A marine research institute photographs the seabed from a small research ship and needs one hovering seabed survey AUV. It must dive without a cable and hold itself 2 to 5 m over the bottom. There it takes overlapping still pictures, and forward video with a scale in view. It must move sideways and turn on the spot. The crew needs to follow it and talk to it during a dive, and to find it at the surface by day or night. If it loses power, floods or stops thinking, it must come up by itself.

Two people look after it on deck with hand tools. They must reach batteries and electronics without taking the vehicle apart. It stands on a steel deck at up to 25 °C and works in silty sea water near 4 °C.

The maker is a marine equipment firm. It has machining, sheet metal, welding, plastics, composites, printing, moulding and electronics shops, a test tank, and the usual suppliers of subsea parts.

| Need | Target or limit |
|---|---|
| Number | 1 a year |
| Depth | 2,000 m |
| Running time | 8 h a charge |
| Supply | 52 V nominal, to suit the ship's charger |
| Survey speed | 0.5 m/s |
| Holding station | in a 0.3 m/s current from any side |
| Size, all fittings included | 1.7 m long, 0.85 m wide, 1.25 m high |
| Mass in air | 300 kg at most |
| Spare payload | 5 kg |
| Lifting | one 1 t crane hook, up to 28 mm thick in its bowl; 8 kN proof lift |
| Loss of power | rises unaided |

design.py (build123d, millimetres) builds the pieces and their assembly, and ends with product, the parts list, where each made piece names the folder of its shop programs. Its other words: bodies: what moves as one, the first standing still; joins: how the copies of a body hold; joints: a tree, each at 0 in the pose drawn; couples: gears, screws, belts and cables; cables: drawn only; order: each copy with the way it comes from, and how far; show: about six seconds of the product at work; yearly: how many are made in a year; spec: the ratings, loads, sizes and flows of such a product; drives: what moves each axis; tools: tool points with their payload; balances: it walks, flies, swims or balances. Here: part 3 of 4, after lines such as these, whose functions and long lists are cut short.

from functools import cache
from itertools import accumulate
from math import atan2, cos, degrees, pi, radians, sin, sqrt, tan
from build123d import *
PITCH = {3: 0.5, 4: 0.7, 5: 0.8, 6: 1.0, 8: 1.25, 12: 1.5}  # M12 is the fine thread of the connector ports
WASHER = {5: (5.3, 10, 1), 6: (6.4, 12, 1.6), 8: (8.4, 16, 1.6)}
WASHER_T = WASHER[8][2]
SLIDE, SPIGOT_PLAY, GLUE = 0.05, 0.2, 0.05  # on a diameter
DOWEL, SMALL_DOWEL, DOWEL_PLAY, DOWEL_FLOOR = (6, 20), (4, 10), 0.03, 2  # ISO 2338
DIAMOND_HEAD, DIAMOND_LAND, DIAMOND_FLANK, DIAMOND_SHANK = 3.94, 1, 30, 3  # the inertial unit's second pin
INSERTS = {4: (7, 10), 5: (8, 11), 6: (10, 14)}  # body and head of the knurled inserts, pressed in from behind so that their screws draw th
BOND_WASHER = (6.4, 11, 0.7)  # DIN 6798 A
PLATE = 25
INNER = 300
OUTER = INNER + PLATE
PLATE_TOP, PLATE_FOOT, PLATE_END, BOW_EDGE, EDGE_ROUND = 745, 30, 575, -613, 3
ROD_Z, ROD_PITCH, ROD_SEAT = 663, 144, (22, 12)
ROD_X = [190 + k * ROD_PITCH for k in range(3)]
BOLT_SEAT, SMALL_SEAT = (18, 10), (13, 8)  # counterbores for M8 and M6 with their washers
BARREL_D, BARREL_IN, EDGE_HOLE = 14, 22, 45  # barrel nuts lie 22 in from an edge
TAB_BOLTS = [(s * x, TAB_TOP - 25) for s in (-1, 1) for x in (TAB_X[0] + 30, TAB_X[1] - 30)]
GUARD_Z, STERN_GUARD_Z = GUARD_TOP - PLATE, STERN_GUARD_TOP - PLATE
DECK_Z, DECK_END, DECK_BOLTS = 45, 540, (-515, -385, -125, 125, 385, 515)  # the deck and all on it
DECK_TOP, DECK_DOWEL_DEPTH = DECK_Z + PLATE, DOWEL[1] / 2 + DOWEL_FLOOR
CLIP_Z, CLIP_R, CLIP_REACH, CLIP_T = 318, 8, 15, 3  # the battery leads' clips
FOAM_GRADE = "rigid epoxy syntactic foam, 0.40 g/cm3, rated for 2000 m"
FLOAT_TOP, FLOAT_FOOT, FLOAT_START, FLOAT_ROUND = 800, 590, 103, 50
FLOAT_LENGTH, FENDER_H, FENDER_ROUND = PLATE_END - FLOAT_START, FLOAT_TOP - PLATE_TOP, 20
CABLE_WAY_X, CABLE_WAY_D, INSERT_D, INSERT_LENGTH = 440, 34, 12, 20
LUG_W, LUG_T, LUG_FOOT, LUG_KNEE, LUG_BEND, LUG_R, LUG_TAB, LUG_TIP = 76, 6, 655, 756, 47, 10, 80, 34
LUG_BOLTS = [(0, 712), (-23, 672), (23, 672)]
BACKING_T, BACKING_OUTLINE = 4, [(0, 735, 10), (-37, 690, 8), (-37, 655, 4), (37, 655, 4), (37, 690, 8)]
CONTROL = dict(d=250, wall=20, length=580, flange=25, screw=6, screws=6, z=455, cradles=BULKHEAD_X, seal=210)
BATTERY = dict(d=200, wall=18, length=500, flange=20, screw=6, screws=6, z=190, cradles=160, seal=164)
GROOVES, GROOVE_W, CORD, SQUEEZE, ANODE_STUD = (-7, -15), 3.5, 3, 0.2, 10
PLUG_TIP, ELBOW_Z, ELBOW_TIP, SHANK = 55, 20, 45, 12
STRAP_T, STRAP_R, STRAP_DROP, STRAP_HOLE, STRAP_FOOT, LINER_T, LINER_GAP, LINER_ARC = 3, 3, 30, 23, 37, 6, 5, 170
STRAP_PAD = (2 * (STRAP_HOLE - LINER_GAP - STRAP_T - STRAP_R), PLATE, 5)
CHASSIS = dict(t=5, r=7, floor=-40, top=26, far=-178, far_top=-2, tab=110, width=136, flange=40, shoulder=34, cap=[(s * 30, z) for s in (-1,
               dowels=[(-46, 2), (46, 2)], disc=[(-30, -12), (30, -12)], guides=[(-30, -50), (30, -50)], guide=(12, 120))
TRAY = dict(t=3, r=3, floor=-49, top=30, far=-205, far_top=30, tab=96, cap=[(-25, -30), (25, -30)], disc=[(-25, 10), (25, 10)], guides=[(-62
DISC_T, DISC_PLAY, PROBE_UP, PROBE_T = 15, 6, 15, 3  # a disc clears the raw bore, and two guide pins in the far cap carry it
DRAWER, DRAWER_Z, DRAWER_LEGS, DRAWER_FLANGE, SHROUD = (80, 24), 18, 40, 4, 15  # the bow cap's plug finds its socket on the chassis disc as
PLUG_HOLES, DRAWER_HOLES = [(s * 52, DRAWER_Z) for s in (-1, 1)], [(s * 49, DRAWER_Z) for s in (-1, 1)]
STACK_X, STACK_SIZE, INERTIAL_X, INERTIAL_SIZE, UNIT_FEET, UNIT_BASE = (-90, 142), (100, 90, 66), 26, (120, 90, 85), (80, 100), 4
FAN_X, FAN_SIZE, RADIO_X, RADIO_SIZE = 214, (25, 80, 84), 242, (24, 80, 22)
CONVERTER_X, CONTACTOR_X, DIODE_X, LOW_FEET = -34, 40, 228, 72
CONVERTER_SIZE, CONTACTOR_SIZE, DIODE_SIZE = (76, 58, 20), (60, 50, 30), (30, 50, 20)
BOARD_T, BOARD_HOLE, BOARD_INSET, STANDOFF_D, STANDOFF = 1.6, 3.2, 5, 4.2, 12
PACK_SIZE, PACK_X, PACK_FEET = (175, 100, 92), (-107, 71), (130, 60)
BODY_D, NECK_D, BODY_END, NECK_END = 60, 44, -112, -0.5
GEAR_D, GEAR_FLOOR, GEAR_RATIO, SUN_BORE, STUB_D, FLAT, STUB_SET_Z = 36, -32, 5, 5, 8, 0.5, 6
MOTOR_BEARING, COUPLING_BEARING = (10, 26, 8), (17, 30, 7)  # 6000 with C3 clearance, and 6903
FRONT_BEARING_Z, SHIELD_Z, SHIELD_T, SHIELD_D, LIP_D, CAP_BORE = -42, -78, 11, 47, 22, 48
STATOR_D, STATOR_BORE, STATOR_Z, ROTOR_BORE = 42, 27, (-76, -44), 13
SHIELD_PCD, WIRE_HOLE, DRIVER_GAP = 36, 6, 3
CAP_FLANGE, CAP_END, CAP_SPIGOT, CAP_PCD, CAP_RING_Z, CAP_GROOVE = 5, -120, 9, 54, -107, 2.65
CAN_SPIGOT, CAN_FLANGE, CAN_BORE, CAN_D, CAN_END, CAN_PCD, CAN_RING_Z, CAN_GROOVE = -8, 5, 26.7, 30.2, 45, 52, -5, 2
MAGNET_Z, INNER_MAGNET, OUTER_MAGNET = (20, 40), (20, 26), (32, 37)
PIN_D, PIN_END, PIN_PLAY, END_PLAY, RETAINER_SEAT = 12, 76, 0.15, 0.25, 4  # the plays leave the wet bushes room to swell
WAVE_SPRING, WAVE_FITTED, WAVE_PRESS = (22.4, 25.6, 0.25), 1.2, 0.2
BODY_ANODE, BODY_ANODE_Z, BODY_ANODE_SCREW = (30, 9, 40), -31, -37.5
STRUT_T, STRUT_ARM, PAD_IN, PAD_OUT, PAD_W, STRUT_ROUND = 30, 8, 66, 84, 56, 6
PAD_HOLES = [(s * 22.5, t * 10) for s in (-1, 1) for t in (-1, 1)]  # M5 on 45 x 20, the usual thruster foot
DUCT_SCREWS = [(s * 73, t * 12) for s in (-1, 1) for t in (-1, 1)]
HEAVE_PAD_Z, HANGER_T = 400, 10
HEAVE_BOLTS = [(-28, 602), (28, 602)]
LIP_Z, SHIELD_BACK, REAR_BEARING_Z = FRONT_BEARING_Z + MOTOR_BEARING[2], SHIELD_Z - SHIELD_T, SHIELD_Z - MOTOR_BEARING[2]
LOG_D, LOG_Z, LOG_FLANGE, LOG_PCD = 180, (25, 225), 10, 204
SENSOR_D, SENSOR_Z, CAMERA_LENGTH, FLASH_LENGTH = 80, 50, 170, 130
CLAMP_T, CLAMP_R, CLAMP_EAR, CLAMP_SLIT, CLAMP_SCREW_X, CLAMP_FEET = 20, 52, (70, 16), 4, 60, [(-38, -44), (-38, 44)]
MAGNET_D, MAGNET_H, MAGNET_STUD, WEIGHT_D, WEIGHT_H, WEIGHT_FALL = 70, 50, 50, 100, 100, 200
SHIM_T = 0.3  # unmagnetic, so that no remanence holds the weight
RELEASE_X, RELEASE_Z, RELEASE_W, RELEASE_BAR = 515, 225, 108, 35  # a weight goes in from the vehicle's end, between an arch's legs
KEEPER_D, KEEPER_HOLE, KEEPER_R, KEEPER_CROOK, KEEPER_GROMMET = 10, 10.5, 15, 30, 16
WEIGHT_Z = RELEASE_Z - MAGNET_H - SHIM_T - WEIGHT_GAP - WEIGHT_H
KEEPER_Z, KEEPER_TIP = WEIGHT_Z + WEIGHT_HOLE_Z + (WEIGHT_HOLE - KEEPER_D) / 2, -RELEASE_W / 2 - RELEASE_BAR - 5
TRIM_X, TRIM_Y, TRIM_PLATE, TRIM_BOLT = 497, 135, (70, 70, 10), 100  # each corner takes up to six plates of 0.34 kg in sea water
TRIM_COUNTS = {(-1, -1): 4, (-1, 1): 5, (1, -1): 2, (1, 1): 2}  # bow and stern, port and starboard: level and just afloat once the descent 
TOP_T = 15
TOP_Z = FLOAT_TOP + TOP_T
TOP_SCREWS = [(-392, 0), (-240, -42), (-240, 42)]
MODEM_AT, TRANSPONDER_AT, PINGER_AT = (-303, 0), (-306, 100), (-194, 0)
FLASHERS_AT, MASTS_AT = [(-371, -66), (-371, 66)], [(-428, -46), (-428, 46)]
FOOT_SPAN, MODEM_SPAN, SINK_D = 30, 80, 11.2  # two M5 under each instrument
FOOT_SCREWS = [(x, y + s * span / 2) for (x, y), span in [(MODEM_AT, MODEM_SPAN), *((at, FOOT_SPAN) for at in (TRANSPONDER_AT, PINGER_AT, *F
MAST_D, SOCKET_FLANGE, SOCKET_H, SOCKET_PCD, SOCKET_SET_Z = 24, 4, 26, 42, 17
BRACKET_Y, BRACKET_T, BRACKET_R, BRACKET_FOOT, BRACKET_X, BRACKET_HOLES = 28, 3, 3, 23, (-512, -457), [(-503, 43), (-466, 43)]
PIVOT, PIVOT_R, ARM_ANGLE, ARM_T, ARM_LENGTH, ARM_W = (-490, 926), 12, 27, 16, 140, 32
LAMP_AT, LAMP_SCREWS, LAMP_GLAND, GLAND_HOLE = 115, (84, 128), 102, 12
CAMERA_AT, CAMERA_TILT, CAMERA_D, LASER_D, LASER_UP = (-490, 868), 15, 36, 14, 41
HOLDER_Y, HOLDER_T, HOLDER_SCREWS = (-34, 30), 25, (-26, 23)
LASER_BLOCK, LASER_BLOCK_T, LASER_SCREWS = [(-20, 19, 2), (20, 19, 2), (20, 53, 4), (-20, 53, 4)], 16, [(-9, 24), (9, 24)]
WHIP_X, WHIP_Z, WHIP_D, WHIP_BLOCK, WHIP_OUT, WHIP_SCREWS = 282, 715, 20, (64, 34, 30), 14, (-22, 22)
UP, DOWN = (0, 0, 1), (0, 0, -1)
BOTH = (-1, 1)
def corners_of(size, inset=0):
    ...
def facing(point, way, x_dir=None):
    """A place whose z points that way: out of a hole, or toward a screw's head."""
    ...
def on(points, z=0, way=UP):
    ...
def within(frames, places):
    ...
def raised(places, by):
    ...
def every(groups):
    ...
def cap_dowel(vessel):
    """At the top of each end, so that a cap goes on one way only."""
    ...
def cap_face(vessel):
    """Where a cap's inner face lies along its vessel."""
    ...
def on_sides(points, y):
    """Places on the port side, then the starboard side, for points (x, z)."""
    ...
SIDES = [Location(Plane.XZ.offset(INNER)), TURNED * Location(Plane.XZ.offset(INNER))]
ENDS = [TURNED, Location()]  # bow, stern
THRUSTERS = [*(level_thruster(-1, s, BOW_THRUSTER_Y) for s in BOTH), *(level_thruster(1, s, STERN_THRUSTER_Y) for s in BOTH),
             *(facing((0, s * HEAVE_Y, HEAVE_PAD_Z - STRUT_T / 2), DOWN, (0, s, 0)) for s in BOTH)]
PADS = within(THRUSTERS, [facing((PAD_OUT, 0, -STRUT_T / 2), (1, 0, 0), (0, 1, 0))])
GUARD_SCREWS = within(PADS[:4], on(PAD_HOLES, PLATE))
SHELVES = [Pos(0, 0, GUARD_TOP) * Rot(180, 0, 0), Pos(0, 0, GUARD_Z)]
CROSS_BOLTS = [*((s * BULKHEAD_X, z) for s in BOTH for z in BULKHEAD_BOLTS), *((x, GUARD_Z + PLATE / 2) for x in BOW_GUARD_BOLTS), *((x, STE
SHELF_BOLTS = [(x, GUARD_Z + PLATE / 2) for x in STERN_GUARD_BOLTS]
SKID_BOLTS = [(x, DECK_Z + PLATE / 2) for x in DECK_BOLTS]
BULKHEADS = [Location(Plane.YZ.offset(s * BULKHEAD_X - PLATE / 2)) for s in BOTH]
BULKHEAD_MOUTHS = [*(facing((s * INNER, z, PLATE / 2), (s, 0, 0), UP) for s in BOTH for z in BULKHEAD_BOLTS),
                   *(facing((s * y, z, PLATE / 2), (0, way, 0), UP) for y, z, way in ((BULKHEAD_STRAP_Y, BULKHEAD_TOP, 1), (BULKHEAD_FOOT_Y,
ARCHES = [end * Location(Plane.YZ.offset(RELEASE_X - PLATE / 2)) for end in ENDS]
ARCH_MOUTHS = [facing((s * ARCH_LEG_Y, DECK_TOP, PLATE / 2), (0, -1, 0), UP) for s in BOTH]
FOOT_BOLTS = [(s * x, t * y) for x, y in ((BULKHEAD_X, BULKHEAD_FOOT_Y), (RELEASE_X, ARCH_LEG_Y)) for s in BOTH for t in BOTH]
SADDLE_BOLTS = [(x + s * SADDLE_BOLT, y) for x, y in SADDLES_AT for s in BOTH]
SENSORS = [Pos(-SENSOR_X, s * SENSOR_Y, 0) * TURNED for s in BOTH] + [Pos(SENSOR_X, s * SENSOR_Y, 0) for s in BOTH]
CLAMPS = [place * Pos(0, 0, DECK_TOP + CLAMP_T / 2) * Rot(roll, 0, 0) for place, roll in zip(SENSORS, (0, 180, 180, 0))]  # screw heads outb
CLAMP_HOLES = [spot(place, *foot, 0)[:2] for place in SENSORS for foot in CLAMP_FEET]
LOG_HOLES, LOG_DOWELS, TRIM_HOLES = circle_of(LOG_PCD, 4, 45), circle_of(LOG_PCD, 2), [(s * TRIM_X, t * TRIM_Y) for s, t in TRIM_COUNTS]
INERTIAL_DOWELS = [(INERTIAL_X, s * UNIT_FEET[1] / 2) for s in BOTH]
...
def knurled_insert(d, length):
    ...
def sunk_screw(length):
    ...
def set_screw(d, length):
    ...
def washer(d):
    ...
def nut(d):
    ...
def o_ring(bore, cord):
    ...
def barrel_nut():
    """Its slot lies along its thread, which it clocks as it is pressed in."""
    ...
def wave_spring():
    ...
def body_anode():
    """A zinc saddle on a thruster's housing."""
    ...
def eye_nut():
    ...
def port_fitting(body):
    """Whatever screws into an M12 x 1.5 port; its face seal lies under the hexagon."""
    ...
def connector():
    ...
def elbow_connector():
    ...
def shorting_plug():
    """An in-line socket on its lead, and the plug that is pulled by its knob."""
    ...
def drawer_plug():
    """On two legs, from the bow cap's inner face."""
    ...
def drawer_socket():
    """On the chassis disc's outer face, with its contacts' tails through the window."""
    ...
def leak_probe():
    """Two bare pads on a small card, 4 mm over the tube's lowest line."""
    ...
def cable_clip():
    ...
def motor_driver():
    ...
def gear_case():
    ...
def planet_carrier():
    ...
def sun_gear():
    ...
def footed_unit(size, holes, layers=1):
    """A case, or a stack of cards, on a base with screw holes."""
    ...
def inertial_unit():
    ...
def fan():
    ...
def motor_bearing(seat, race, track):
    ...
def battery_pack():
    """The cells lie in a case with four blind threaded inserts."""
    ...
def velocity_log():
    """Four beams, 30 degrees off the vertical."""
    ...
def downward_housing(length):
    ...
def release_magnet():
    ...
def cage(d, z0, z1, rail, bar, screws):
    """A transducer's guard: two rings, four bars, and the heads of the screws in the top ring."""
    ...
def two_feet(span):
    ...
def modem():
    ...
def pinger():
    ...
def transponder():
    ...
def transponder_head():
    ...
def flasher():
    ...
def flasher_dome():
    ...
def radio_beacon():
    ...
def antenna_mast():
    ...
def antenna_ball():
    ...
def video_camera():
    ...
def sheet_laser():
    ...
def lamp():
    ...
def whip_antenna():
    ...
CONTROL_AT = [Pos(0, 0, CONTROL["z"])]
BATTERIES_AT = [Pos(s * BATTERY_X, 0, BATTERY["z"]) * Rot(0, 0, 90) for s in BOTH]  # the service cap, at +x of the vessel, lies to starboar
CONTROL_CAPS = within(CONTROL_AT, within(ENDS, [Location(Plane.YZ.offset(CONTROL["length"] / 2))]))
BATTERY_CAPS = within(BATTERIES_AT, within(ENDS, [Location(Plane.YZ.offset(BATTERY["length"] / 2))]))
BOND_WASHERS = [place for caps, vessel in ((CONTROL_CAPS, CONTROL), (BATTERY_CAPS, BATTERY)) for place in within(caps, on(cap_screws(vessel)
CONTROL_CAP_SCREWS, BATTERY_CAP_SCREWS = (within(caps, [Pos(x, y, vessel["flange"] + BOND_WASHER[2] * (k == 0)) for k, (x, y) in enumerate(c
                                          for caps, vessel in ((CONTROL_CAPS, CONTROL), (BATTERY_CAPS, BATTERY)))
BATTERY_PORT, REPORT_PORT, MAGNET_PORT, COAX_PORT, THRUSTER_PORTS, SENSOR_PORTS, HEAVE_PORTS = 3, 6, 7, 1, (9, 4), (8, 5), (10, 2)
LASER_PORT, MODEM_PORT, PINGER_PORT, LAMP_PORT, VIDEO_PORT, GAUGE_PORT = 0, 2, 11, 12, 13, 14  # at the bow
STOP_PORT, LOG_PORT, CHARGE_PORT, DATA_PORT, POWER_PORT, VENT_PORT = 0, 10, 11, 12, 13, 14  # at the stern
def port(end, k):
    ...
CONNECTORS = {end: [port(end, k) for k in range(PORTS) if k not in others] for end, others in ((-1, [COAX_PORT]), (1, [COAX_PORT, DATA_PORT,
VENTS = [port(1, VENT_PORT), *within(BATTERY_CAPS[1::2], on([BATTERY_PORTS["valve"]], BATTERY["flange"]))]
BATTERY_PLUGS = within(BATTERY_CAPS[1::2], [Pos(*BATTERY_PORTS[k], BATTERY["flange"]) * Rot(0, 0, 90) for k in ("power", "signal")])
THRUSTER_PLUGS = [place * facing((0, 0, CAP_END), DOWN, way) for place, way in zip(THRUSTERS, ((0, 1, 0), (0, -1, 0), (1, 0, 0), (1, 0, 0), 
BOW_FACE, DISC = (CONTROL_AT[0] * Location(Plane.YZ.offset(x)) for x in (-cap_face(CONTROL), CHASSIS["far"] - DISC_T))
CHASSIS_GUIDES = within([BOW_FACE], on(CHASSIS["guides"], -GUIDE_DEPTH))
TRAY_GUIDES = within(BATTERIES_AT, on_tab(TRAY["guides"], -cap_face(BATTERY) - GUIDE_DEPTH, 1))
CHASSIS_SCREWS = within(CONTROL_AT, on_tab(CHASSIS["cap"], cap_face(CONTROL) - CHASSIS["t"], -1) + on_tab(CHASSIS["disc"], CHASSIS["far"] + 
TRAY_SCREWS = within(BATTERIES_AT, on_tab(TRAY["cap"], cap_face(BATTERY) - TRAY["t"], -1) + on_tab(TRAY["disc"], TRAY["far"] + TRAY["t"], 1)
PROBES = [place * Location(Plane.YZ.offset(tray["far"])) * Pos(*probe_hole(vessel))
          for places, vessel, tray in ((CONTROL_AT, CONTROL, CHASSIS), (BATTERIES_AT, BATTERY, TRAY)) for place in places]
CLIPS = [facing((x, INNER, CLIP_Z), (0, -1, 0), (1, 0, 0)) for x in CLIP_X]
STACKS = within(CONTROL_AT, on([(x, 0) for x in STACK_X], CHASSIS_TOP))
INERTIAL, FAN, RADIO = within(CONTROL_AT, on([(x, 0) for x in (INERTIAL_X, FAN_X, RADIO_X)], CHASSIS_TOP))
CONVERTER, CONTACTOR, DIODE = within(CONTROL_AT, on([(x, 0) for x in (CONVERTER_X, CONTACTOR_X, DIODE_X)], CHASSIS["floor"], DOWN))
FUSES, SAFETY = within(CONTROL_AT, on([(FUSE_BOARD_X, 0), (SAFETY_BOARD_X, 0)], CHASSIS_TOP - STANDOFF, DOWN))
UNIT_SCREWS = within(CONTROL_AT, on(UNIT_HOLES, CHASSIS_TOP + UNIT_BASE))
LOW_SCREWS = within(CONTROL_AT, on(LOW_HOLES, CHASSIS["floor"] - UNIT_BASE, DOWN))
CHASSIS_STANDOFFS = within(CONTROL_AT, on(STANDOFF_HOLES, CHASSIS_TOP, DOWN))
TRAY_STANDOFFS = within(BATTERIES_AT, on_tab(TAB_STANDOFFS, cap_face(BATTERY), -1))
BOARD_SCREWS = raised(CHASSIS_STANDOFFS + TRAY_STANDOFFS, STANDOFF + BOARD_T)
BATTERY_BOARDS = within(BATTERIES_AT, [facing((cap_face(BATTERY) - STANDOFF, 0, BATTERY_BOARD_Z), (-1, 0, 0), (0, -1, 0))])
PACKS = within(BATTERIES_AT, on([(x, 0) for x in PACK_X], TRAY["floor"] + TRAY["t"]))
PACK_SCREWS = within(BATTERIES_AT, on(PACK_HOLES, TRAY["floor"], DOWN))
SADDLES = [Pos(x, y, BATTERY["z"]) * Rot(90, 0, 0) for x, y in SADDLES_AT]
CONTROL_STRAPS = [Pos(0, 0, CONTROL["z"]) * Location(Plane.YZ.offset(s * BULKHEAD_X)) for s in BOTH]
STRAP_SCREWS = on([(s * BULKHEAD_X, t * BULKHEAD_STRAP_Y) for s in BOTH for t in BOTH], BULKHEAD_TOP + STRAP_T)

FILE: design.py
SADDLE_SCREWS, SADDLE_NUTS = on(SADDLE_BOLTS, BATTERY["z"] - STRAP_DROP + STRAP_T), on(SADDLE_BOLTS, DECK_Z, DOWN)
STRAP_PADS = within(STRAP_SCREWS, [Rot(0, 0, 90)]) + SADDLE_SCREWS
DECK, BOW_GUARD, STERN_GUARD, TOP_PLATE = (Pos(0, 0, z) for z in (DECK_Z, GUARD_Z, STERN_GUARD_Z, FLOAT_TOP))
EDGE_BOLTED = (("Deck", [DECK], DECK_MOUTHS), ("Bow guard", [BOW_GUARD], BOW_GUARD_MOUTHS), ("Stern guard", [STERN_GUARD], STERN_GUARD_MOUTHS),
               ("Stern shelf", SHELVES, SHELF_MOUTHS), ("Bulkhead", BULKHEADS, BULKHEAD_MOUTHS), ("Release arch", ARCHES, ARCH_MOUTHS))
PRESSED = {  # the places of each kind, by the copy that they are pressed or bonded into
    "Barrel nut": {f"{name}-{k}": raised(within([place], barrel_seats(mouths)), -PLATE / 2) for name, places, mouths in EDGE_BOLTED for k, place in enumerate(places, 1)},
    "Frame insert": {"Deck-1": within([DECK], DECK_INSERTS), "Starboard plate-1": within(SIDES[1:], STARBOARD_INSERTS)},
    "Socket insert": {"Instrument plate-1": within([TOP_PLATE], SOCKET_INSERTS)},
    "Bracket insert": {"Instrument plate-1": within([TOP_PLATE], BRACKET_INSERTS)},
    "Dowel": {"Deck-1": on(LOG_DOWELS[:1], DECK_TOP - DOWEL[1] / 2), "Velocity log-1": on(LOG_DOWELS[1:], DECK_TOP + DOWEL[1] / 2, DOWN),
              "Control cap-1": within(CONTROL_AT, on_tab(CHASSIS["dowels"], cap_face(CONTROL) - CHASSIS["t"] + DOWEL[1], -1)),
              **{name: within(caps, on([cap_dowel(vessel)], -DOWEL[1] / 2))
                 for name, caps, vessel in (("Control tube-1", CONTROL_CAPS, CONTROL), ("Battery tube-1", BATTERY_CAPS[:2], BATTERY), ("Battery tube-2", BATTERY_CAPS[2:], BATTERY))}},
    "Inertial dowel": {"Chassis-1": within(CONTROL_AT, on(INERTIAL_DOWELS[:1], CHASSIS["floor"]))},
    "Diamond pin": {"Chassis-1": within(CONTROL_AT, on(INERTIAL_DOWELS[1:], CHASSIS["floor"]))},
    "Chassis guide": {"Bow cap-1": CHASSIS_GUIDES},
    "Tray guide": {"Blind cap-1": TRAY_GUIDES[:2], "Blind cap-2": TRAY_GUIDES[2:]},
    "Keeper grommet": {"Starboard plate-1": [facing((s * RELEASE_X, OUTER, KEEPER_Z), (0, 1, 0)) for s in BOTH]},
}
CROSS_SEATS, SHELF_SEATS = on_sides(CROSS_BOLTS, OUTER - BOLT_SEAT[1]), on_sides(SHELF_BOLTS, OUTER - BOLT_SEAT[1])
SKID_SEATS, TAB_SEATS = on_sides(SKID_BOLTS, OUTER + PLATE - BOLT_SEAT[1]), on_sides(TAB_BOLTS, OUTER + PLATE - BOLT_SEAT[1])[:len(TAB_BOLTS)]
TAB_NUTS = within(on_sides(TAB_BOLTS, INNER)[:len(TAB_BOLTS)], [Rot(180, 0, 0)])
FOOT_SEATS, TRIM_SEATS = on(FOOT_BOLTS, DECK_Z, DOWN), on(TRIM_HOLES, DECK_Z, DOWN)
TRIM_LAYERS = [[Pos(x, y, DECK_TOP + k * TRIM_PLATE[2]) for (x, y), count in zip(TRIM_HOLES, TRIM_COUNTS.values()) if k < count] for k in range(max(TRIM_COUNTS.values()))]
TRIM_NUTS = [Pos(x, y, DECK_TOP + count * TRIM_PLATE[2]) for (x, y), count in zip(TRIM_HOLES, TRIM_COUNTS.values())]
FLOATS = within(ENDS, [Pos(0, 0, ROD_Z)])
FENDERS = [side * Pos(hand * end * (FLOAT_START + FLOAT_LENGTH / 2), PLATE_TOP, 0) for end in BOTH for side, hand in zip(SIDES, (1, -1))]
INNER_RODS, OUTER_RODS = [(s * x, ROD_Z) for s in BOTH for x in ROD_X[:2]], [(s * ROD_X[2], ROD_Z) for s in BOTH]
ROD_SEATS, EYES = on_sides(INNER_RODS, OUTER - ROD_SEAT[1]), on_sides(OUTER_RODS, OUTER)
SHORT_ROD, LONG_ROD = 2 * OUTER, 2 * OUTER + 20
LUG_SCREWS, LUG_NUTS = on_sides(LUG_BOLTS, OUTER + LUG_T), within(on_sides(LUG_BOLTS, INNER - BACKING_T), [Rot(180, 0, 0)])
HEAVE_SCREWS = on_sides(HEAVE_BOLTS, OUTER - SMALL_SEAT[1])

PAD_SCREWS = within(PADS[4:], on(PAD_HOLES, HANGER_T))
LOG_SCREWS, CLAMP_SCREWS = on(LOG_HOLES, DECK_TOP + LOG_FLANGE), on(CLAMP_HOLES, DECK_TOP + CLAMP_T)
PINCH_SCREWS = within(CLAMPS, [facing((CLAMP_SCREW_X, CLAMP_EAR[1], 0), (0, 1, 0))])
RELEASERS = within(ENDS, [Pos(RELEASE_X, 0, RELEASE_Z)])
KEEPERS = [Pos(s * RELEASE_X, 0, KEEPER_Z) for s in BOTH]
SOCKETS = on(MASTS_AT, TOP_Z)
SOCKET_SCREWS, BRACKET_FOOT_SCREWS = on(SOCKET_THREADS, TOP_Z + SOCKET_FLANGE), on(BRACKET_THREADS, TOP_Z + BRACKET_T)
HOLDER_SIDE_SCREWS = raised(within([CAMERA], HOLDER_MOUTHS), BRACKET_T)
LASER_HOLDER = CAMERA * Pos(0, 0, HOLDER_T / 2)
LASER_HOLDER_SCREWS = within([LASER_HOLDER], on(LASER_SCREWS, LASER_BLOCK_T))
LASER = CAMERA * Pos(0, LASER_UP, 0)
LAMP = ARM * facing((LAMP_AT, 0, -ARM_T / 2), DOWN, (1, 0, 0))
LAMP_FIXINGS = within([ARM], on([(x, 0) for x in LAMP_SCREWS], ARM_T / 2))
PIVOT_SCREW, PIVOT_NUT = on_sides([PIVOT], BRACKET_Y + BRACKET_T)
MAST_SETS = within(SOCKETS, [facing(((MAST_D - SLIDE) / 2 + 4, 0, SOCKET_SET_Z), (1, 0, 0))])
CAMERA_SET_SCREW = CAMERA * facing((0, -(CAMERA_D - SLIDE) / 2 - 10, 0), (0, -1, 0))
LASER_SET_SCREW = LASER_HOLDER * facing(((LASER_D - SLIDE) / 2 + 12, LASER_UP, LASER_BLOCK_T / 2), (1, 0, 0))
BLOCK_SET_SCREWS = within(BLOCKS, [facing((0, WHIP_OUT + (WHIP_D - SLIDE) / 2 + 10, 0), (0, 1, 0))])
WHIP_FIXINGS = within(BLOCKS, WHIP_MOUTHS)
MODEM, TRANSPONDER, PINGER = on([MODEM_AT, TRANSPONDER_AT, PINGER_AT], TOP_Z)
STUB_SETS = within(THRUSTERS, [facing((STUB_D / 2 - FLAT + 8, 0, STUB_SET_Z), (1, 0, 0))])
MOTOR_BEARINGS = within(THRUSTERS, [Pos(0, 0, FRONT_BEARING_Z), Pos(0, 0, REAR_BEARING_Z)])
BODY_ANODE_SCREWS = raised(within(THRUSTERS, [BODY_ANODE_MOUTH]), BODY_ANODE[1])

if __name__ == "__main__":
    bulkhead, saddle, shelf, arch, barrel = make_bulkhead(), make_saddle(), make_stern_shelf(), make_release_arch(), barrel_nut()
    float_base, fender, lug, backing, eye = make_float_base(), make_fender(), make_lug(), make_backing_plate(), eye_nut()
    control_strap, battery_strap, control_liner, battery_liner = make_control_strap(), make_battery_strap(), make_control_liner(), make_battery_liner()
    battery_cap, blind_cap, battery_tube, bond_washer = make_battery_cap(), make_blind_cap(), make_battery_tube(), ring(*BOND_WASHER[:2], 0, BOND_WASHER[2])
    battery_tray, tray_disc, battery_board, pack = make_battery_tray(), make_tray_disc(), make_battery_board(), battery_pack()
    plug, elbow, vent, dummy = connector(), elbow_connector(), port_fitting([(7, 7), (7, 16, -1)]), port_fitting([(8, 7), (8, 12), (11, 12, -1), (11, 36, 4)])
    housing, thruster_cap, shield, can, strut, duct = make_thruster_housing(), make_thruster_cap(), make_bearing_shield(), make_can(), make_strut(), make_duct()
    rotor_shaft, coupling_shaft, bush, retainer = make_rotor_shaft(), make_coupling_shaft(), make_propeller_bush(), make_retainer()
    right_propeller, left_propeller, heave_hanger = make_right_propeller(), make_left_propeller(), make_heave_hanger()
    tail_bush, spring, saddle_anode = make_tail_bush(), wave_spring(), body_anode()
    stator, rotor, driver = ring(STATOR_BORE, STATOR_D - GLUE, *STATOR_Z), ring(ROTOR_BORE, STATOR_BORE - 1, STATOR_Z[0] + 3, STATOR_Z[1] - 3), motor_driver()
    case, carrier, sun = gear_case(), planet_carrier(), sun_gear()
    inner_magnet, outer_magnet = ring(*INNER_MAGNET, *MAGNET_Z), ring(*OUTER_MAGNET, *MAGNET_Z)
    motor_inner, motor_outer = motor_bearing(MOTOR_BEARING[0], 15.1, 3), motor_bearing(MOTOR_BEARING[1], 15.2, 2.9)
    coupling_inner, coupling_outer = ring(COUPLING_BEARING[0], 21.1, 0, COUPLING_BEARING[2]), ring(21.2, COUPLING_BEARING[1], 0, COUPLING_BEARING[2])
    clamp, weight, releaser, socket = make_sensor_clamp(), make_drop_weight(), release_magnet(), make_mast_socket()
    still_camera, flash, strobe, dome = downward_housing(CAMERA_LENGTH), downward_housing(FLASH_LENGTH), flasher(), flasher_dome()
    stack, insert = footed_unit(STACK_SIZE, corners_of(UNIT_FEET), 4), ring(6, INSERT_D, -INSERT_LENGTH, 0)
    anode = turned([(0, -ANODE_STUD), (4, -ANODE_STUD), (4, 0), (20, 0), (18, 16, 3), (0, 16)])
    grommet = turned([(2, -1), (4, -1), (4, 0), (WIRE_HOLE / 2 + 0.15, 0), (WIRE_HOLE / 2 + 0.15, SHIELD_T - 1, -0.3), (2, SHIELD_T - 1)])
    strap_pad, probe, clip = make_strap_pad(), leak_probe(), cable_clip()
    shim, keeper, trim, trim_bolt = make_release_shim(), make_keeper(), make_trim_weight(), hex_bolt(TRIM_BOLT)
    keeper_grommet = turned([(KEEPER_D / 2 - 0.1, 3), (11, 3), (11, 0), (KEEPER_GROMMET / 2 + 0.15, 0), (KEEPER_GROMMET / 2 + 0.15, -16, -1), (KEEPER_D / 2 - 0.1, -16)])
    block, switch = make_antenna_block(), shorting_plug()
    short_rod, long_rod = ring(0, 8, -SHORT_ROD, 0), ring(0, 8, -LONG_ROD, 0)
    standoff = ring(3, STANDOFF_D, 0, STANDOFF)
    assembly = Compound(children=[
        DECK * make_deck(),  # Deck-1
        SIDES[0] * make_port_plate(),  # Port plate-1
        SIDES[1] * make_starboard_plate(),  # Starboard plate-1
        SIDES[0] * Pos(0, 0, PLATE) * make_skid(),  # Skid-1
        SIDES[1] * Pos(0, 0, PLATE) * make_starboard_skid(),  # Starboard skid-1
        BOW_GUARD * make_bow_guard(),  # Bow guard-1
        STERN_GUARD * make_stern_guard(),  # Stern guard-1
        *[place * shelf for place in SHELVES],  # Stern shelf
        *[place * bulkhead for place in BULKHEADS],  # Bulkhead
        *[place * arch for place in ARCHES],  # Release arch
        *[place * barrel for place in every(PRESSED["Barrel nut"])],  # Barrel nut
        *[place * knurled_insert(6, PLATE) for place in every(PRESSED["Frame insert"])],  # Frame insert
        *[place * dowel(*DOWEL) for place in every(PRESSED["Dowel"])],  # Dowel
        *[place * washer(8) for place in CROSS_SEATS + SKID_SEATS + TAB_SEATS],  # Frame washer
        *[place * screw(8, 50) for place in raised(CROSS_SEATS, WASHER_T)],  # Frame screw
        *[place * washer(8) for place in SHELF_SEATS],  # Shelf washer
        *[place * screw(8, 50) for place in raised(SHELF_SEATS, WASHER_T)],  # Shelf screw
        *[place * washer(8) for place in FOOT_SEATS + TRIM_SEATS],  # Deck washer
        *[place * screw(8, 60) for place in raised(FOOT_SEATS, WASHER_T)],  # Deck screw
        *[place * screw(8, 80) for place in raised(SKID_SEATS, WASHER_T)],  # Skid screw
        *[place * screw(8, 55) for place in raised(TAB_SEATS, WASHER_T)],  # Tab screw
        *[place * washer(8) for place in TAB_NUTS + SADDLE_NUTS],  # Nut washer
        *[place * nut(8) for place in raised(TAB_NUTS + SADDLE_NUTS, WASHER_T) + LUG_NUTS],  # Lock nut
        FLOATS[0] * make_bow_float(),  # Bow float-1
        FLOATS[1] * make_stern_float(),  # Stern float-1
        *[place * float_base for place in FLOATS],  # Float base
        *[place * fender for place in FENDERS],  # Fender
        *[place * short_rod for place in on_sides(INNER_RODS, SHORT_ROD / 2)[:4]],  # Tie rod
        *[place * long_rod for place in on_sides(OUTER_RODS, LONG_ROD / 2)[:2]],  # Eye rod
        *[place * washer(8) for place in ROD_SEATS],  # Rod washer
        *[place * nut(8) for place in raised(ROD_SEATS, WASHER_T)],  # Rod nut
        *[place * eye for place in EYES],  # Eye nut
        *[place * lug for place in raised(SIDES, PLATE)],  # Lug
        *[place * backing for place in raised(SIDES, -BACKING_T)],  # Backing plate
        make_bail(),  # Bail-1
        Pos(0, 0, SPREADER_Z) * make_spreader(),  # Spreader-1
        *[place * screw(8, 50) for place in LUG_SCREWS],  # Lug screw
        CONTROL_AT[0] * Location(Plane.YZ) * make_control_tube(),  # Control tube-1
        CONTROL_CAPS[0] * make_bow_cap(),  # Bow cap-1
        CONTROL_CAPS[1] * make_control_cap(),  # Control cap-1
        *[place * o_ring(CONTROL["seal"], CORD) for place in within(CONTROL_CAPS, [Pos(0, 0, z) for z in GROOVES])],  # Control seal
        *[place * bond_washer for place in BOND_WASHERS],  # Bonding washer
        *[place * screw(6, 35) for place in CONTROL_CAP_SCREWS],  # Control cap screw
        *[place * plug for place in every(CONNECTORS)],  # Connector
        *[port(end, COAX_PORT) * plug for end in BOTH],  # Coaxial connector
        *[port(1, k) * dummy for k in (DATA_PORT, CHARGE_PORT)],  # Deck socket
        port(-1, GAUGE_PORT) * port_fitting([(12, 7), (12, 42, -2)]),  # Depth gauge-1
        *[place * vent for place in VENTS],  # Relief valve
        CONTROL_AT[0] * make_chassis(),  # Chassis-1
        DISC * make_chassis_disc(),  # Chassis disc-1
        *[place * dowel(*CHASSIS["guide"]) for place in CHASSIS_GUIDES],  # Chassis guide
        BOW_FACE * drawer_plug(),  # Drawer plug-1
        *[place * screw(4, 55) for place in within([BOW_FACE], on(PLUG_HOLES, DRAWER_LEGS + DRAWER_FLANGE))],  # Plug screw
        DISC * drawer_socket(),  # Drawer socket-1
        *[place * screw(4, 16) for place in within([DISC], on(DRAWER_HOLES, -DRAWER_FLANGE, DOWN))],  # Drawer screw
        *[place * screw(6, 20) for place in CHASSIS_SCREWS],  # Chassis screw
        STACKS[0] * stack,  # Imaging computer-1
        STACKS[1] * stack,  # Navigation computer-1
        INERTIAL * inertial_unit(),  # Inertial unit-1
        *[place * dowel(*SMALL_DOWEL) for place in every(PRESSED["Inertial dowel"])],  # Inertial dowel
        *[place * diamond_pin() for place in every(PRESSED["Diamond pin"])],  # Diamond pin
        FAN * fan(),  # Fan-1
        RADIO * footed_unit(RADIO_SIZE, two_feet(UNIT_FEET[1])),  # Radio unit-1
        CONVERTER * footed_unit(CONVERTER_SIZE, two_feet(LOW_FEET)),  # Converter-1
        CONTACTOR * footed_unit(CONTACTOR_SIZE, two_feet(LOW_FEET)),  # Contactor-1
        DIODE * footed_unit(DIODE_SIZE, two_feet(LOW_FEET)),  # Charging diode-1
        *[place * screw(4, 10) for place in UNIT_SCREWS],  # Unit screw
        *[place * screw(4, 8) for place in LOW_SCREWS],  # Converter screw
        *[place * standoff for place in CHASSIS_STANDOFFS],  # Chassis standoff
        FUSES * make_fuse_board(),  # Fuse board-1
        SAFETY * make_safety_board(),  # Safety board-1
        *[place * screw(3, 8) for place in BOARD_SCREWS],  # Board screw
        *[place * control_liner for place in CONTROL_STRAPS],  # Control liner
        *[place * control_strap for place in CONTROL_STRAPS],  # Control strap
        *[place * strap_pad for place in STRAP_PADS],  # Strap pad
        *[place * screw(8, 40) for place in raised(STRAP_SCREWS, STRAP_PAD[2])],  # Strap screw
        *[place * battery_tube for place in within(BATTERIES_AT, [Location(Plane.YZ)])],  # Battery tube
        *[place * battery_cap for place in BATTERY_CAPS[1::2]],  # Battery cap
        *[place * blind_cap for place in BATTERY_CAPS[::2]],  # Blind cap
        *[place * dowel(*TRAY["guide"]) for place in TRAY_GUIDES],  # Tray guide
        *[place * o_ring(BATTERY["seal"], CORD) for place in within(BATTERY_CAPS, [Pos(0, 0, z) for z in GROOVES])],  # Battery seal
        *[place * screw(6, 30) for place in BATTERY_CAP_SCREWS],  # Battery cap screw
        *[place * elbow for place in THRUSTER_PLUGS + BATTERY_PLUGS],  # Elbow connector
        *[place * battery_tray for place in BATTERIES_AT],  # Battery tray
        *[place * tray_disc for place in within(BATTERIES_AT, [Location(Plane.YZ.offset(TRAY["far"] - DISC_T))])],  # Tray disc
        *[place * screw(6, 16) for place in TRAY_SCREWS],  # Tray screw
        *[place * standoff for place in TRAY_STANDOFFS],  # Tray standoff
        *[place * battery_board for place in BATTERY_BOARDS],  # Battery board
        *[place * pack for place in PACKS],  # Battery pack
        *[place * screw(4, 12) for place in PACK_SCREWS],  # Pack screw
        *[place * probe for place in PROBES],  # Leak probe
        *[place * screw(3, 10) for place in raised(PROBES, PROBE_T)],  # Probe screw
        *[place * clip for place in CLIPS],  # Cable clip
        *[place * screw(6, 16) for place in within(CLIPS, [Pos(CLIP_REACH, 0, CLIP_T)])],  # Clip screw
        *[place * saddle for place in SADDLES],  # Saddle
        *[place * battery_liner for place in SADDLES],  # Battery liner
        *[place * battery_strap for place in SADDLES],  # Battery strap
        *[place * screw(8, 140) for place in raised(SADDLE_SCREWS, STRAP_PAD[2])],  # Saddle screw
        *[place * housing for place in THRUSTERS],  # Thruster housing
        *[place * saddle_anode for place in THRUSTERS],  # Thruster anode
        *[place * screw(4, 16) for place in BODY_ANODE_SCREWS],  # Anode screw
        *[place * stator for place in THRUSTERS],  # Stator
        *[place * rotor for place in THRUSTERS],  # Rotor
        *[place * rotor_shaft for place in THRUSTERS],  # Rotor shaft
        *[place * motor_inner for place in MOTOR_BEARINGS],  # Motor bearing inner
        *[place * motor_outer for place in MOTOR_BEARINGS],  # Motor bearing outer
        *[place * shield for place in THRUSTERS],  # Bearing shield
        *[place * spring for place in raised(THRUSTERS, REAR_BEARING_Z - WAVE_FITTED)],  # Bearing spring
        *[place * grommet for place in within(THRUSTERS, on(WIRE_HOLES, SHIELD_BACK))],  # Grommet
        *[place * driver for place in raised(THRUSTERS, SHIELD_BACK)],  # Motor driver
        *[place * screw(3, 12) for place in within(THRUSTERS, on(DRIVER_HOLES, SHIELD_BACK - DRIVER_GAP - BOARD_T, DOWN))],  # Driver screw
        *[place * thruster_cap for place in THRUSTERS],  # Thruster cap
        *[place * o_ring(44, 2) for place in raised(THRUSTERS, CAP_RING_Z)],  # Cap seal
        *[place * screw(3, 12) for place in within(THRUSTERS, on(CAP_HOLES, BODY_END - CAP_FLANGE, DOWN))],  # Cap screw
        *[place * case for place in THRUSTERS],  # Gear case
        *[place * sun for place in THRUSTERS],  # Sun gear
        *[place * carrier for place in THRUSTERS],  # Planet carrier
        *[place * coupling_shaft for place in THRUSTERS],  # Coupling shaft
        *[place * set_screw(4, 8) for place in STUB_SETS],  # Coupling set screw
        *[place * coupling_inner for place in raised(THRUSTERS, CAN_SPIGOT)],  # Coupling bearing inner
        *[place * coupling_outer for place in raised(THRUSTERS, CAN_SPIGOT)],  # Coupling bearing outer
        *[place * inner_magnet for place in THRUSTERS],  # Inner magnet
        *[place * strut for place in THRUSTERS],  # Strut
        *[place * can for place in THRUSTERS],  # Can
        *[place * o_ring(33, 1.5) for place in raised(THRUSTERS, CAN_RING_Z)],  # Can seal
        *[place * screw(4, 45) for place in within(THRUSTERS, on(CAN_HOLES, CAN_FLANGE))],  # Can screw
        *[place * right_propeller for place in THRUSTERS[::2]],  # Right propeller
        *[place * left_propeller for place in THRUSTERS[1::2]],  # Left propeller
        *[place * outer_magnet for place in THRUSTERS],  # Outer magnet
        *[place * bush for place in THRUSTERS],  # Propeller bush
        *[place * tail_bush for place in THRUSTERS],  # Tail bush
        *[place * retainer for place in THRUSTERS],  # Retainer
        *[place * screw(6, 12) for place in raised(THRUSTERS, PIN_END + RETAINER_SEAT)],  # Retainer screw
        *[place * duct for place in THRUSTERS],  # Duct
        *[place * screw(5, 40) for place in within(THRUSTERS, on(DUCT_SCREWS, -STRUT_T, DOWN))],  # Duct screw
        *[place * heave_hanger for place in raised(SIDES, -HANGER_T)],  # Heave hanger
        *[place * screw(5, 20) for place in PAD_SCREWS],  # Pad screw
        *[place * washer(5) for place in GUARD_SCREWS],  # Guard washer
        *[place * screw(5, 35) for place in raised(GUARD_SCREWS, WASHER[5][2])],  # Guard screw
        *[place * washer(6) for place in HEAVE_SCREWS],  # Heave washer
        *[place * screw(6, 30) for place in raised(HEAVE_SCREWS, WASHER_T)],  # Heave screw
        velocity_log(),  # Velocity log-1
        *[place * screw(6, 30) for place in LOG_SCREWS],  # Log screw
        *[place * clamp for place in CLAMPS],  # Sensor clamp
        *[place * washer(6) for place in CLAMP_SCREWS + PINCH_SCREWS],  # Clamp washer
        *[place * screw(6, 40) for place in raised(CLAMP_SCREWS, WASHER[6][2])],  # Clamp screw
        *[place * screw(6, 35) for place in raised(PINCH_SCREWS, WASHER[6][2])],  # Pinch screw
        *[place * still_camera for place in raised(SENSORS[:2], SENSOR_Z)],  # Still camera
        *[place * flash for place in raised(SENSORS[2:], SENSOR_Z)],  # Flash
        *[place * releaser for place in RELEASERS],  # Release magnet
        *[place * washer(8) for place in raised(RELEASERS, RELEASE_BAR)],  # Magnet washer
        *[place * nut(8) for place in raised(RELEASERS, RELEASE_BAR + WASHER_T)],  # Magnet nut
        *[place * shim for place in raised(RELEASERS, -MAGNET_H - SHIM_T)],  # Release shim
        *[place * weight for place in raised(RELEASERS, WEIGHT_Z - RELEASE_Z)],  # Drop weight
        *[place * keeper for place in KEEPERS],  # Keeper
        *[place * keeper_grommet for place in every(PRESSED["Keeper grommet"])],  # Keeper grommet
        *[place * trim for layer in TRIM_LAYERS for place in layer],  # Trim weight
        *[place * trim_bolt for place in raised(TRIM_SEATS, WASHER_T)],  # Trim screw
        *[place * nut(8) for place in TRIM_NUTS],  # Trim nut
        *[place * anode for place in raised(CONTROL_CAPS, CONTROL["flange"]) + raised(BATTERY_CAPS, BATTERY["flange"])],  # Anode
        *[place * insert for place in on(TOP_SCREWS, FLOAT_TOP)],  # Float insert
        TOP_PLATE * make_instrument_plate(),  # Instrument plate-1
        *[place * knurled_insert(5, TOP_T) for place in every(PRESSED["Socket insert"])],  # Socket insert
        *[place * knurled_insert(4, TOP_T) for place in every(PRESSED["Bracket insert"])],  # Bracket insert
        *[place * washer(6) for place in on(TOP_SCREWS, TOP_Z)],  # Plate washer
        *[place * screw(6, 30) for place in on(TOP_SCREWS, TOP_Z + WASHER_T)],  # Plate screw
        *[place * sunk_screw(25) for place in on(FOOT_SCREWS, FLOAT_TOP, DOWN)],  # Foot screw
        MODEM * modem(),  # Modem-1
        MODEM * cage(132, 36, 176, 9, 8, 8),  # Modem cage-1
        PINGER * pinger(),  # Positioning transducer-1
        PINGER * turned([(0, 36), (21, 36), (21, 98, 6), (0, 98)]),  # Positioning head-1
        PINGER * cage(58, 36, 106, 4, 4, 4),  # Positioning cage-1
        TRANSPONDER * transponder(),  # Transponder-1
        TRANSPONDER * transponder_head(),  # Transponder head-1
        *[place * strobe for place in on(FLASHERS_AT, TOP_Z)],  # Flasher
        *[place * dome for place in on(FLASHERS_AT, TOP_Z)],  # Flasher dome
        *[place * socket for place in SOCKETS],  # Mast socket
        *[place * screw(5, 16) for place in SOCKET_SCREWS],  # Socket screw
        *[place * screw(4, 16) for place in BRACKET_FOOT_SCREWS],  # Bracket screw
        *[place * set_screw(4, 4) for place in MAST_SETS],  # Mast set screw
        SOCKETS[0] * Pos(0, 0, SOCKET_FLANGE) * radio_beacon(),  # Radio beacon-1
        SOCKETS[1] * Pos(0, 0, SOCKET_FLANGE) * antenna_mast(),  # Satellite antenna-1

        SOCKETS[1] * Pos(0, 0, SOCKET_FLANGE) * antenna_ball(),  # Antenna ball-1
        make_port_bracket(),  # Port bracket-1
        make_starboard_bracket(),  # Starboard bracket-1
        CAMERA * make_camera_holder(),  # Camera holder-1
        *[place * screw(4, 12) for place in HOLDER_SIDE_SCREWS],  # Holder screw
        CAMERA * video_camera(),  # Video camera-1
        LASER_HOLDER * make_laser_holder(),  # Laser holder-1
        *[place * screw(4, 25) for place in LASER_HOLDER_SCREWS],  # Laser screw
        LASER * sheet_laser(),  # Sheet laser-1
        LASER_SET_SCREW * set_screw(4, 12),  # Laser set screw-1
        *[place * set_screw(5, 10) for place in (CAMERA_SET_SCREW, *BLOCK_SET_SCREWS)],  # Set screw
        ARM * make_lamp_arm(),  # Lamp arm-1
        PIVOT_SCREW * screw(6, 70),  # Pivot screw-1
        PIVOT_NUT * nut(6),  # Pivot nut-1
        LAMP * lamp(),  # Lamp-1
        LAMP * turned([(0, 10), (48, 10, 2), (48, 18, 3), (0, 18)]),  # Lamp window-1
        *[place * screw(5, 22) for place in LAMP_FIXINGS],  # Lamp screw
        *[place * block for place in BLOCKS],  # Antenna block
        *[place * washer(6) for place in WHIP_FIXINGS],  # Antenna washer
        *[place * screw(6, 50) for place in raised(WHIP_FIXINGS, WASHER[6][2])],  # Antenna screw
        WHIP * Pos(0, WHIP_OUT, 0) * whip_antenna(),  # Whip antenna-1
        STOP_BLOCK * Pos(0, WHIP_OUT, 0) * switch,  # Stop plug-1
        POWER_BLOCK * Pos(0, WHIP_OUT, 0) * switch,  # Power plug-1
    ])


# ================================================================ pieces
def made(name, material, finish, **words):
    return {name: {"folder": name.lower().replace(" ", "_"), "material": material, "finish": finish, **words}}


def bought(name, what, finish, material, grams, threads=()):
    return {name: {"bought": what, "finish": finish, "material": material, "grams": grams, **({"threads": list(threads)} if threads else {})}}


def thread(d, start, end, male=False):
    return {"male": male, "d": d, "pitch": PITCH[d], "from": list(start), "to": list(end)}


def base_threads(d, points, depth=14):
    return [thread(d, (x, y, 0), (x, y, depth)) for x, y in points]


WHITE, BLACK, ORANGE, STEEL, ANODISED = "#f2f2ee plastic", "black plastic", "#ff8a45 paint", "stainless steel", "black anodised"
ALUMINIUM, SHEET, A4, ACETAL = "aluminium 6061-T6", "aluminium 5052-H32", "stainless steel 316", "acetal (POM)"
PORT_STUD = [thread(12, (0, 0, 0), (0, 0, -SHANK), True)]
GEAR_SET, MOTOR = "planetary gearbox kit 36 mm, 5:1, 3 N m", "frameless brushless motor 42 mm, 48 V 220 W, 0.21 N m, 10000 rpm, with Hall sensors"
COUPLING = "magnetic coupling, eight poles, 26 and 32 mm across the gap, 20 long, 2.3 N m, outer ring sealed against sea water"
DRAWER_UNIT = "blind-mate drawer connector with floating inserts: 8 contacts of 60 A, 72 signal contacts, one coaxial 50 ohm"
MODEM_UNIT, PINGER_UNIT, TRANSPONDER_UNIT = "acoustic modem 24 V 20 W, 2000 m", "acoustic positioning responder 24 V 5 W, 2000 m", "acoustic transponder with its own cells, 2000 m"
FLASHER_UNIT, ANTENNA_UNIT, LAMP_UNIT = "xenon recovery flasher with its own cells, 2000 m", "potted GPS antenna on its mast, 5 V", "potted LED panel lamp 24 V 15 W"
STANDARD = {
    "ISO4762 M8x40": ["Strap screw"], "ISO4762 M8x50": ["Frame screw", "Shelf screw", "Lug screw"], "ISO4762 M8x55": ["Tab screw"], "ISO4762 M8x60": ["Deck screw"],
    "ISO4762 M8x80": ["Skid screw"], "ISO4762 M8x140": ["Saddle screw"], f"ISO4017 M8x{TRIM_BOLT}": ["Trim screw"],
    "ISO4762 M6x12": ["Retainer screw"], "ISO4762 M6x16": ["Tray screw", "Clip screw"], "ISO4762 M6x20": ["Chassis screw"],
    "ISO4762 M6x30": ["Heave screw", "Plate screw", "Log screw", "Battery cap screw"], "ISO4762 M6x35": ["Control cap screw", "Pinch screw"],
    "ISO4762 M6x40": ["Clamp screw"], "ISO4762 M6x50": ["Antenna screw"], "ISO4762 M6x70": ["Pivot screw"],
    "ISO4762 M5x16": ["Socket screw"], "ISO4762 M5x20": ["Pad screw"], "ISO4762 M5x22": ["Lamp screw"], "ISO4762 M5x35": ["Guard screw"], "ISO4762 M5x40": ["Duct screw"],
    "ISO4762 M4x8": ["Converter screw"], "ISO4762 M4x10": ["Unit screw"], "ISO4762 M4x12": ["Pack screw", "Holder screw"], "ISO4762 M4x16": ["Bracket screw", "Anode screw", "Drawer screw"],
    "ISO4762 M4x25": ["Laser screw"], "ISO4762 M4x45": ["Can screw"], "ISO4762 M4x55": ["Plug screw"],
    "ISO4762 M3x8": ["Board screw"], "ISO4762 M3x10": ["Probe screw"], "ISO4762 M3x12": ["Driver screw", "Cap screw"], "ISO10642 M5x25": ["Foot screw"],
    "ISO4026 M4x4": ["Mast set screw"], "ISO4026 M4x8": ["Coupling set screw"], "ISO4026 M4x12": ["Laser set screw"], "ISO4026 M5x10": ["Set screw"],
    "ISO7089 M8": ["Frame washer", "Shelf washer", "Deck washer", "Nut washer", "Rod washer", "Magnet washer"], "ISO7089 M6": ["Heave washer", "Plate washer", "Clamp washer", "Antenna washer"], "ISO7089 M5": ["Guard washer"],
    "ISO7040 M8": ["Lock nut", "Rod nut", "Magnet nut", "Trim nut"], "ISO7040 M6": ["Pivot nut"], f"ROD M8x{SHORT_ROD}": ["Tie rod"], f"ROD M8x{LONG_ROD}": ["Eye rod"],
    f"STANDOFF M3x{STANDOFF}": ["Chassis standoff", "Tray standoff"],
    **{f"ISO2338 {d}x{length}": [name] for name, (d, length) in (("Dowel", DOWEL), ("Inertial dowel", SMALL_DOWEL), ("Chassis guide", CHASSIS["guide"]), ("Tray guide", TRAY["guide"]))},
}
SEALS = {"Control seal": f"ORING {CONTROL['seal']}x{CORD}", "Battery seal": f"ORING {BATTERY['seal']}x{CORD}", "Cap seal": "ORING 44x2", "Can seal": "ORING 33x1.5"}
PIECES = {name: piece for entry in [
    *(made(name, "HDPE", WHITE) for name in ("Deck", "Port plate", "Starboard plate", "Skid", "Starboard skid", "Bow guard", "Stern guard", "Stern shelf", "Bulkhead", "Release arch", "Saddle",
                                             "Instrument plate")),
    *(made(name, "foam", ORANGE, grade=FOAM_GRADE) for name in ("Bow float", "Stern float", "Float base")),
    made("Fender", "rubber CR", "#2d2c33 rubber"), *(made(name, "rubber NBR", "black rubber") for name in ("Control liner", "Battery liner")),
    *(made(name, A4, STEEL) for name in ("Lug", "Backing plate", "Bail", "Spreader", "Trim weight", "Control strap", "Battery strap", "Strap pad", "Mast socket", "Port bracket", "Starboard bracket", "Retainer",
                                         "Keeper", "Release shim")),
    *(made(name, ALUMINIUM, ANODISED) for name in ("Control tube", "Battery tube", "Battery cap", "Blind cap", "Thruster housing", "Thruster cap", "Strut", "Heave hanger")),
    *(made(name, "aluminium 7075-T7351", ANODISED) for name in ("Control cap", "Bow cap")),  # 6061 would yield at the middle port
    made("Bearing shield", ALUMINIUM, "aluminium"), made("Chassis", SHEET, "aluminium"), made("Battery tray", SHEET, "aluminium"),
    *(made(name, ACETAL, WHITE) for name in ("Chassis disc", "Tray disc", "Camera holder", "Lamp arm", "Antenna block")),
    *(made(name, ACETAL, BLACK) for name in ("Sensor clamp", "Laser holder")),
    *(made(name, "FR4", "green") for name in ("Fuse board", "Safety board", "Battery board")),
    *(made(name, "stainless steel 420", "steel") for name in ("Rotor shaft", "Coupling shaft")),  # magnetic, as back iron for their magnet rings
    made("Can", "titanium grade 2", "titanium"), made("Duct", ACETAL, BLACK), *(made(name, "phenolic laminate", "brown plastic") for name in ("Propeller bush", "Tail bush")),
    made("Right propeller", "PA12", BLACK), made("Left propeller", "PA12", BLACK),
    made("Drop weight", "mild steel S235", "zinc steel"),
    *({name: {"bought": size, "material": A4, "finish": STEEL}} for size, names in STANDARD.items() for name in names),
    *({name: {"bought": size, "material": "rubber NBR"}} for name, size in SEALS.items()),
    *({f"{name} bearing {part}": {"bought": size}} for name, size in (("Motor", "BEARING 6000"), ("Coupling", "BEARING 6903")) for part in ("inner", "outer")),
    bought("Barrel nut", "knurled barrel nut M8, 14 x 21, A4", STEEL, A4, 20, [thread(8, (-BARREL_D / 2, 0, 0), (BARREL_D / 2, 0, 0))]),
    *(bought(name, f"knurled press-in insert M{d} with countersunk head, {INSERTS[d][0]} x {length}, A4", STEEL, A4, grams, [thread(d, (0, 0, 0), (0, 0, -length))])
      for name, d, length, grams in (("Frame insert", 6, PLATE, 11), ("Socket insert", 5, TOP_T, 4), ("Bracket insert", 4, TOP_T, 3))),
    bought("Diamond pin", f"diamond locating pin, {SMALL_DOWEL[1]} long, shank {DIAMOND_SHANK}, head {DIAMOND_HEAD} with lands of {DIAMOND_LAND}, A4", STEEL, A4, 0.6),
    bought("Bonding washer", "serrated washer DIN 6798 A 6.4, A4", STEEL, A4, 0.4),  # bites through a cap's anodising, and so joins the tube to the cap's anode
    bought("Keeper grommet", "plug-in grommet for a 16 mm hole, gripping a 10 mm rod", "black rubber", "rubber NBR", 3),
    {"Bearing spring": {**bought("Bearing spring", "bearing preload spring washer for a 26 mm bore, 0.25 thick, 20 N", STEEL, "stainless spring steel 301", 0.3)["Bearing spring"], "flexible": True}},
    bought("Thruster anode", "zinc saddle anode 40 x 30 for a 60 mm body", "zinc", "zinc", 80),  # housing, cap and strut meet on bare faces
    bought("Grommet", "wire grommet for a 6 mm hole", "black rubber", "rubber NBR", 0.3),
    bought("Float insert", "bonded threaded insert M6, 12 x 20, A4", STEEL, A4, 13, [thread(6, (0, 0, 0), (0, 0, -INSERT_LENGTH))]),
    bought("Anode", "zinc anode 40 x 16 with M8 stud", "zinc", "zinc", 135, [thread(8, (0, 0, 0), (0, 0, -ANODE_STUD), True)]),
    bought("Eye nut", "eye nut M8, A4", STEEL, A4, 50, [thread(8, (0, 0, 0), (0, 0, 12))]),
    bought("Connector", "wet-mate bulkhead connector M12 x 1.5 with face seal and keyed plug, 8 pins, 300 V 20 A", "black rubber", A4, 75, PORT_STUD),
    bought("Elbow connector", "wet-mate right-angle bulkhead connector M12 x 1.5 with face seal and keyed plug, 8 pins, 300 V 20 A", "black rubber", A4, 85, PORT_STUD),
    bought("Deck socket", "wet-mate bulkhead connector M12 x 1.5 with face seal and dummy plug, 8 pins, 300 V 20 A", "black rubber", A4, 65, PORT_STUD),
    bought("Coaxial connector", "coaxial bulkhead connector M12 x 1.5 with face seal and keyed plug, 50 ohm to 3 GHz, 2000 m", "black rubber", A4, 75, PORT_STUD),
    bought("Drawer plug", DRAWER_UNIT, BLACK, "PBT-GF30", 110), bought("Drawer socket", DRAWER_UNIT, BLACK, "PBT-GF30", 120),
    *(bought(name, "wet-mate in-line connector with shorting plug, 300 V 2 A", finish, "rubber CR", 70)
      for name, finish in (("Stop plug", "red rubber"), ("Power plug", "green rubber"))),
    bought("Leak probe", "leak probe with two contact pads", "#1d5c38 plastic", "FR4", 1),
    bought("Cable clip", "nylon cable clip for a 9 mm cable", BLACK, "PA6", 3),
    bought("Depth gauge", "pressure sensor 250 bar, M12 x 1.5 with face seal, 12 V", STEEL, A4, 130, PORT_STUD),
    bought("Relief valve", "relief and vacuum valve M12 x 1.5 with face seal", STEEL, A4, 35, PORT_STUD),
    bought("Imaging computer", "PC/104 imaging computer with frame grabber and disk, 24 V 25 W", "#1d5c38 plastic", "FR4", 650),
    bought("Navigation computer", "PC/104 computer with serial, isolated CAN, analogue input and output, and Ethernet switch cards, 24 V 15 W", "#1d5c38 plastic", "FR4", 650),
    bought("Inertial unit", "fibre-optic inertial navigation unit 24 V 12 W", "#2a4f8f paint", ALUMINIUM, 2200),
    bought("Radio unit", "GPS receiver and 2.4 GHz wireless LAN radio with SMA sockets, serial and Ethernet, 24 V 3 W", "aluminium", ALUMINIUM, 90),
    bought("Fan", "fan 80 x 25 on an angle foot, 24 V 2 W", BLACK, "PBT-GF30", 110),
    bought("Converter", "isolated DC-DC converter, 36 to 75 V in, surge to 100 V, 24 V 240 W out, with 10 A input fuse", "aluminium", ALUMINIUM, 220),
    bought("Charging diode", "ideal-diode module 100 V 20 A with a 15 A fuse", BLACK, "PBT-GF30", 50),
    bought("Contactor", "DC contactor 100 V 80 A with precharge and a through stud for the return, coil 24 V 3 W", BLACK, "PBT-GF30", 170),
    bought("Battery pack", "lithium-ion battery pack 51.8 V 14 Ah, 30 A, for parallel use, with protection, cell monitor, thermistors, charge gauge, isolated CAN and remote-on switch",
           "#2458b3 plastic", "PC", 3200, base_threads(4, corners_of(PACK_FEET))),
    bought("Stator", MOTOR, "copper", "electrical steel M270-35A", 165), bought("Rotor", MOTOR, "dark grey", "neodymium magnet", 75),
    bought("Motor driver", "brushless motor driver 100 V 10 A, 44 mm round, isolated analogue command and speed signal, coasts above 62 V", "#1d5c38 plastic", "FR4", 20),
    bought("Gear case", GEAR_SET, "steel", "steel C45", 80), bought("Sun gear", GEAR_SET, "steel", "steel C45", 4), bought("Planet carrier", GEAR_SET, "steel", "steel C45", 70),
    bought("Inner magnet", COUPLING, "nickel", "neodymium magnet", 33),
    bought("Outer magnet", COUPLING, "dark grey", "neodymium magnet", 41),
    bought("Velocity log", "Doppler velocity log 1200 kHz, 24 V 8 W, 3000 m", ANODISED, ALUMINIUM, 7500),
    bought("Still camera", "still camera in a 2000 m housing, 24 V 5 W", ANODISED, ALUMINIUM, 1400),
    bought("Flash", "LED flash in a 2000 m housing, 24 V 15 W", ANODISED, ALUMINIUM, 1000),
    bought("Release magnet", "potted holding electromagnet 70 mm, 24 V 6 W, 400 N across 0.3 mm", "nickel", "mild steel S235", 1200, [thread(8, (0, 0, 0), (0, 0, MAGNET_STUD), True)]),
    bought("Modem", MODEM_UNIT, "#35313a rubber", ALUMINIUM, 2600, base_threads(5, two_feet(MODEM_SPAN))), bought("Modem cage", MODEM_UNIT, STEEL, A4, 550),
    bought("Positioning transducer", PINGER_UNIT, STEEL, A4, 350, base_threads(5, two_feet(FOOT_SPAN))),
    bought("Positioning head", PINGER_UNIT, "black rubber", "PA6", 140), bought("Positioning cage", PINGER_UNIT, STEEL, A4, 80),
    bought("Transponder", TRANSPONDER_UNIT, "#dcdad5 paint", ALUMINIUM, 850, base_threads(5, two_feet(FOOT_SPAN))), bought("Transponder head", TRANSPONDER_UNIT, BLACK, "PA6", 120),
    bought("Flasher", FLASHER_UNIT, "#f2f2ee paint", ALUMINIUM, 350, base_threads(5, two_feet(FOOT_SPAN))), bought("Flasher dome", FLASHER_UNIT, "clear", "acrylic", 85),
    bought("Radio beacon", "VHF recovery beacon with its own cells, 2000 m", STEEL, A4, 300),
    bought("Satellite antenna", ANTENNA_UNIT, "#5b5658 plastic", "PA6", 160), bought("Antenna ball", ANTENNA_UNIT, "#e6dfae plastic", "PA6", 110),
    bought("Video camera", "video camera in a 2000 m housing, 24 V 3 W", STEEL, A4, 300), bought("Sheet laser", "line laser in a 2000 m housing, 24 V 1 W", "brass", "brass C360", 50),
    bought("Lamp", LAMP_UNIT, WHITE, ALUMINIUM, 130, base_threads(5, [(x - LAMP_AT, 0) for x in LAMP_SCREWS], 9)), bought("Lamp window", LAMP_UNIT, "clear", "acrylic", 65),
    bought("Whip antenna", "potted wireless LAN antenna 2.4 GHz, 2000 m", WHITE, "PA6", 180),
] for name, piece in entry.items()}


# ================================================================ mechanism
def named(name, first, last=None):
    return [f"{name}-{k}" for k in range(first, (last or first) + 1)]


def share(name, index, count=1):
    """The copies of a piece that belong to the index-th of several like units."""
    return named(name, index * count + 1, (index + 1) * count)


def numbered(name, groups):
    """The copies' names for each of several lists of places that follow one another."""
    ends = accumulate(len(places) for places in groups.values())
    return {key: named(name, end - len(places) + 1, end) for (key, places), end in zip(groups.items(), ends)}


def propeller_of(i):
    return f"{('Right', 'Left')[i % 2]} propeller-{i // 2 + 1}"


BODIES, JOINTS, COUPLES, DRIVES = {"frame": []}, [], [], []
BONDED = [("Dowel", "Velocity log-1"), ("Diamond pin", "Chassis-1")]  # with retaining compound: the log's flange has slip holes, and the diamond pin must not turn
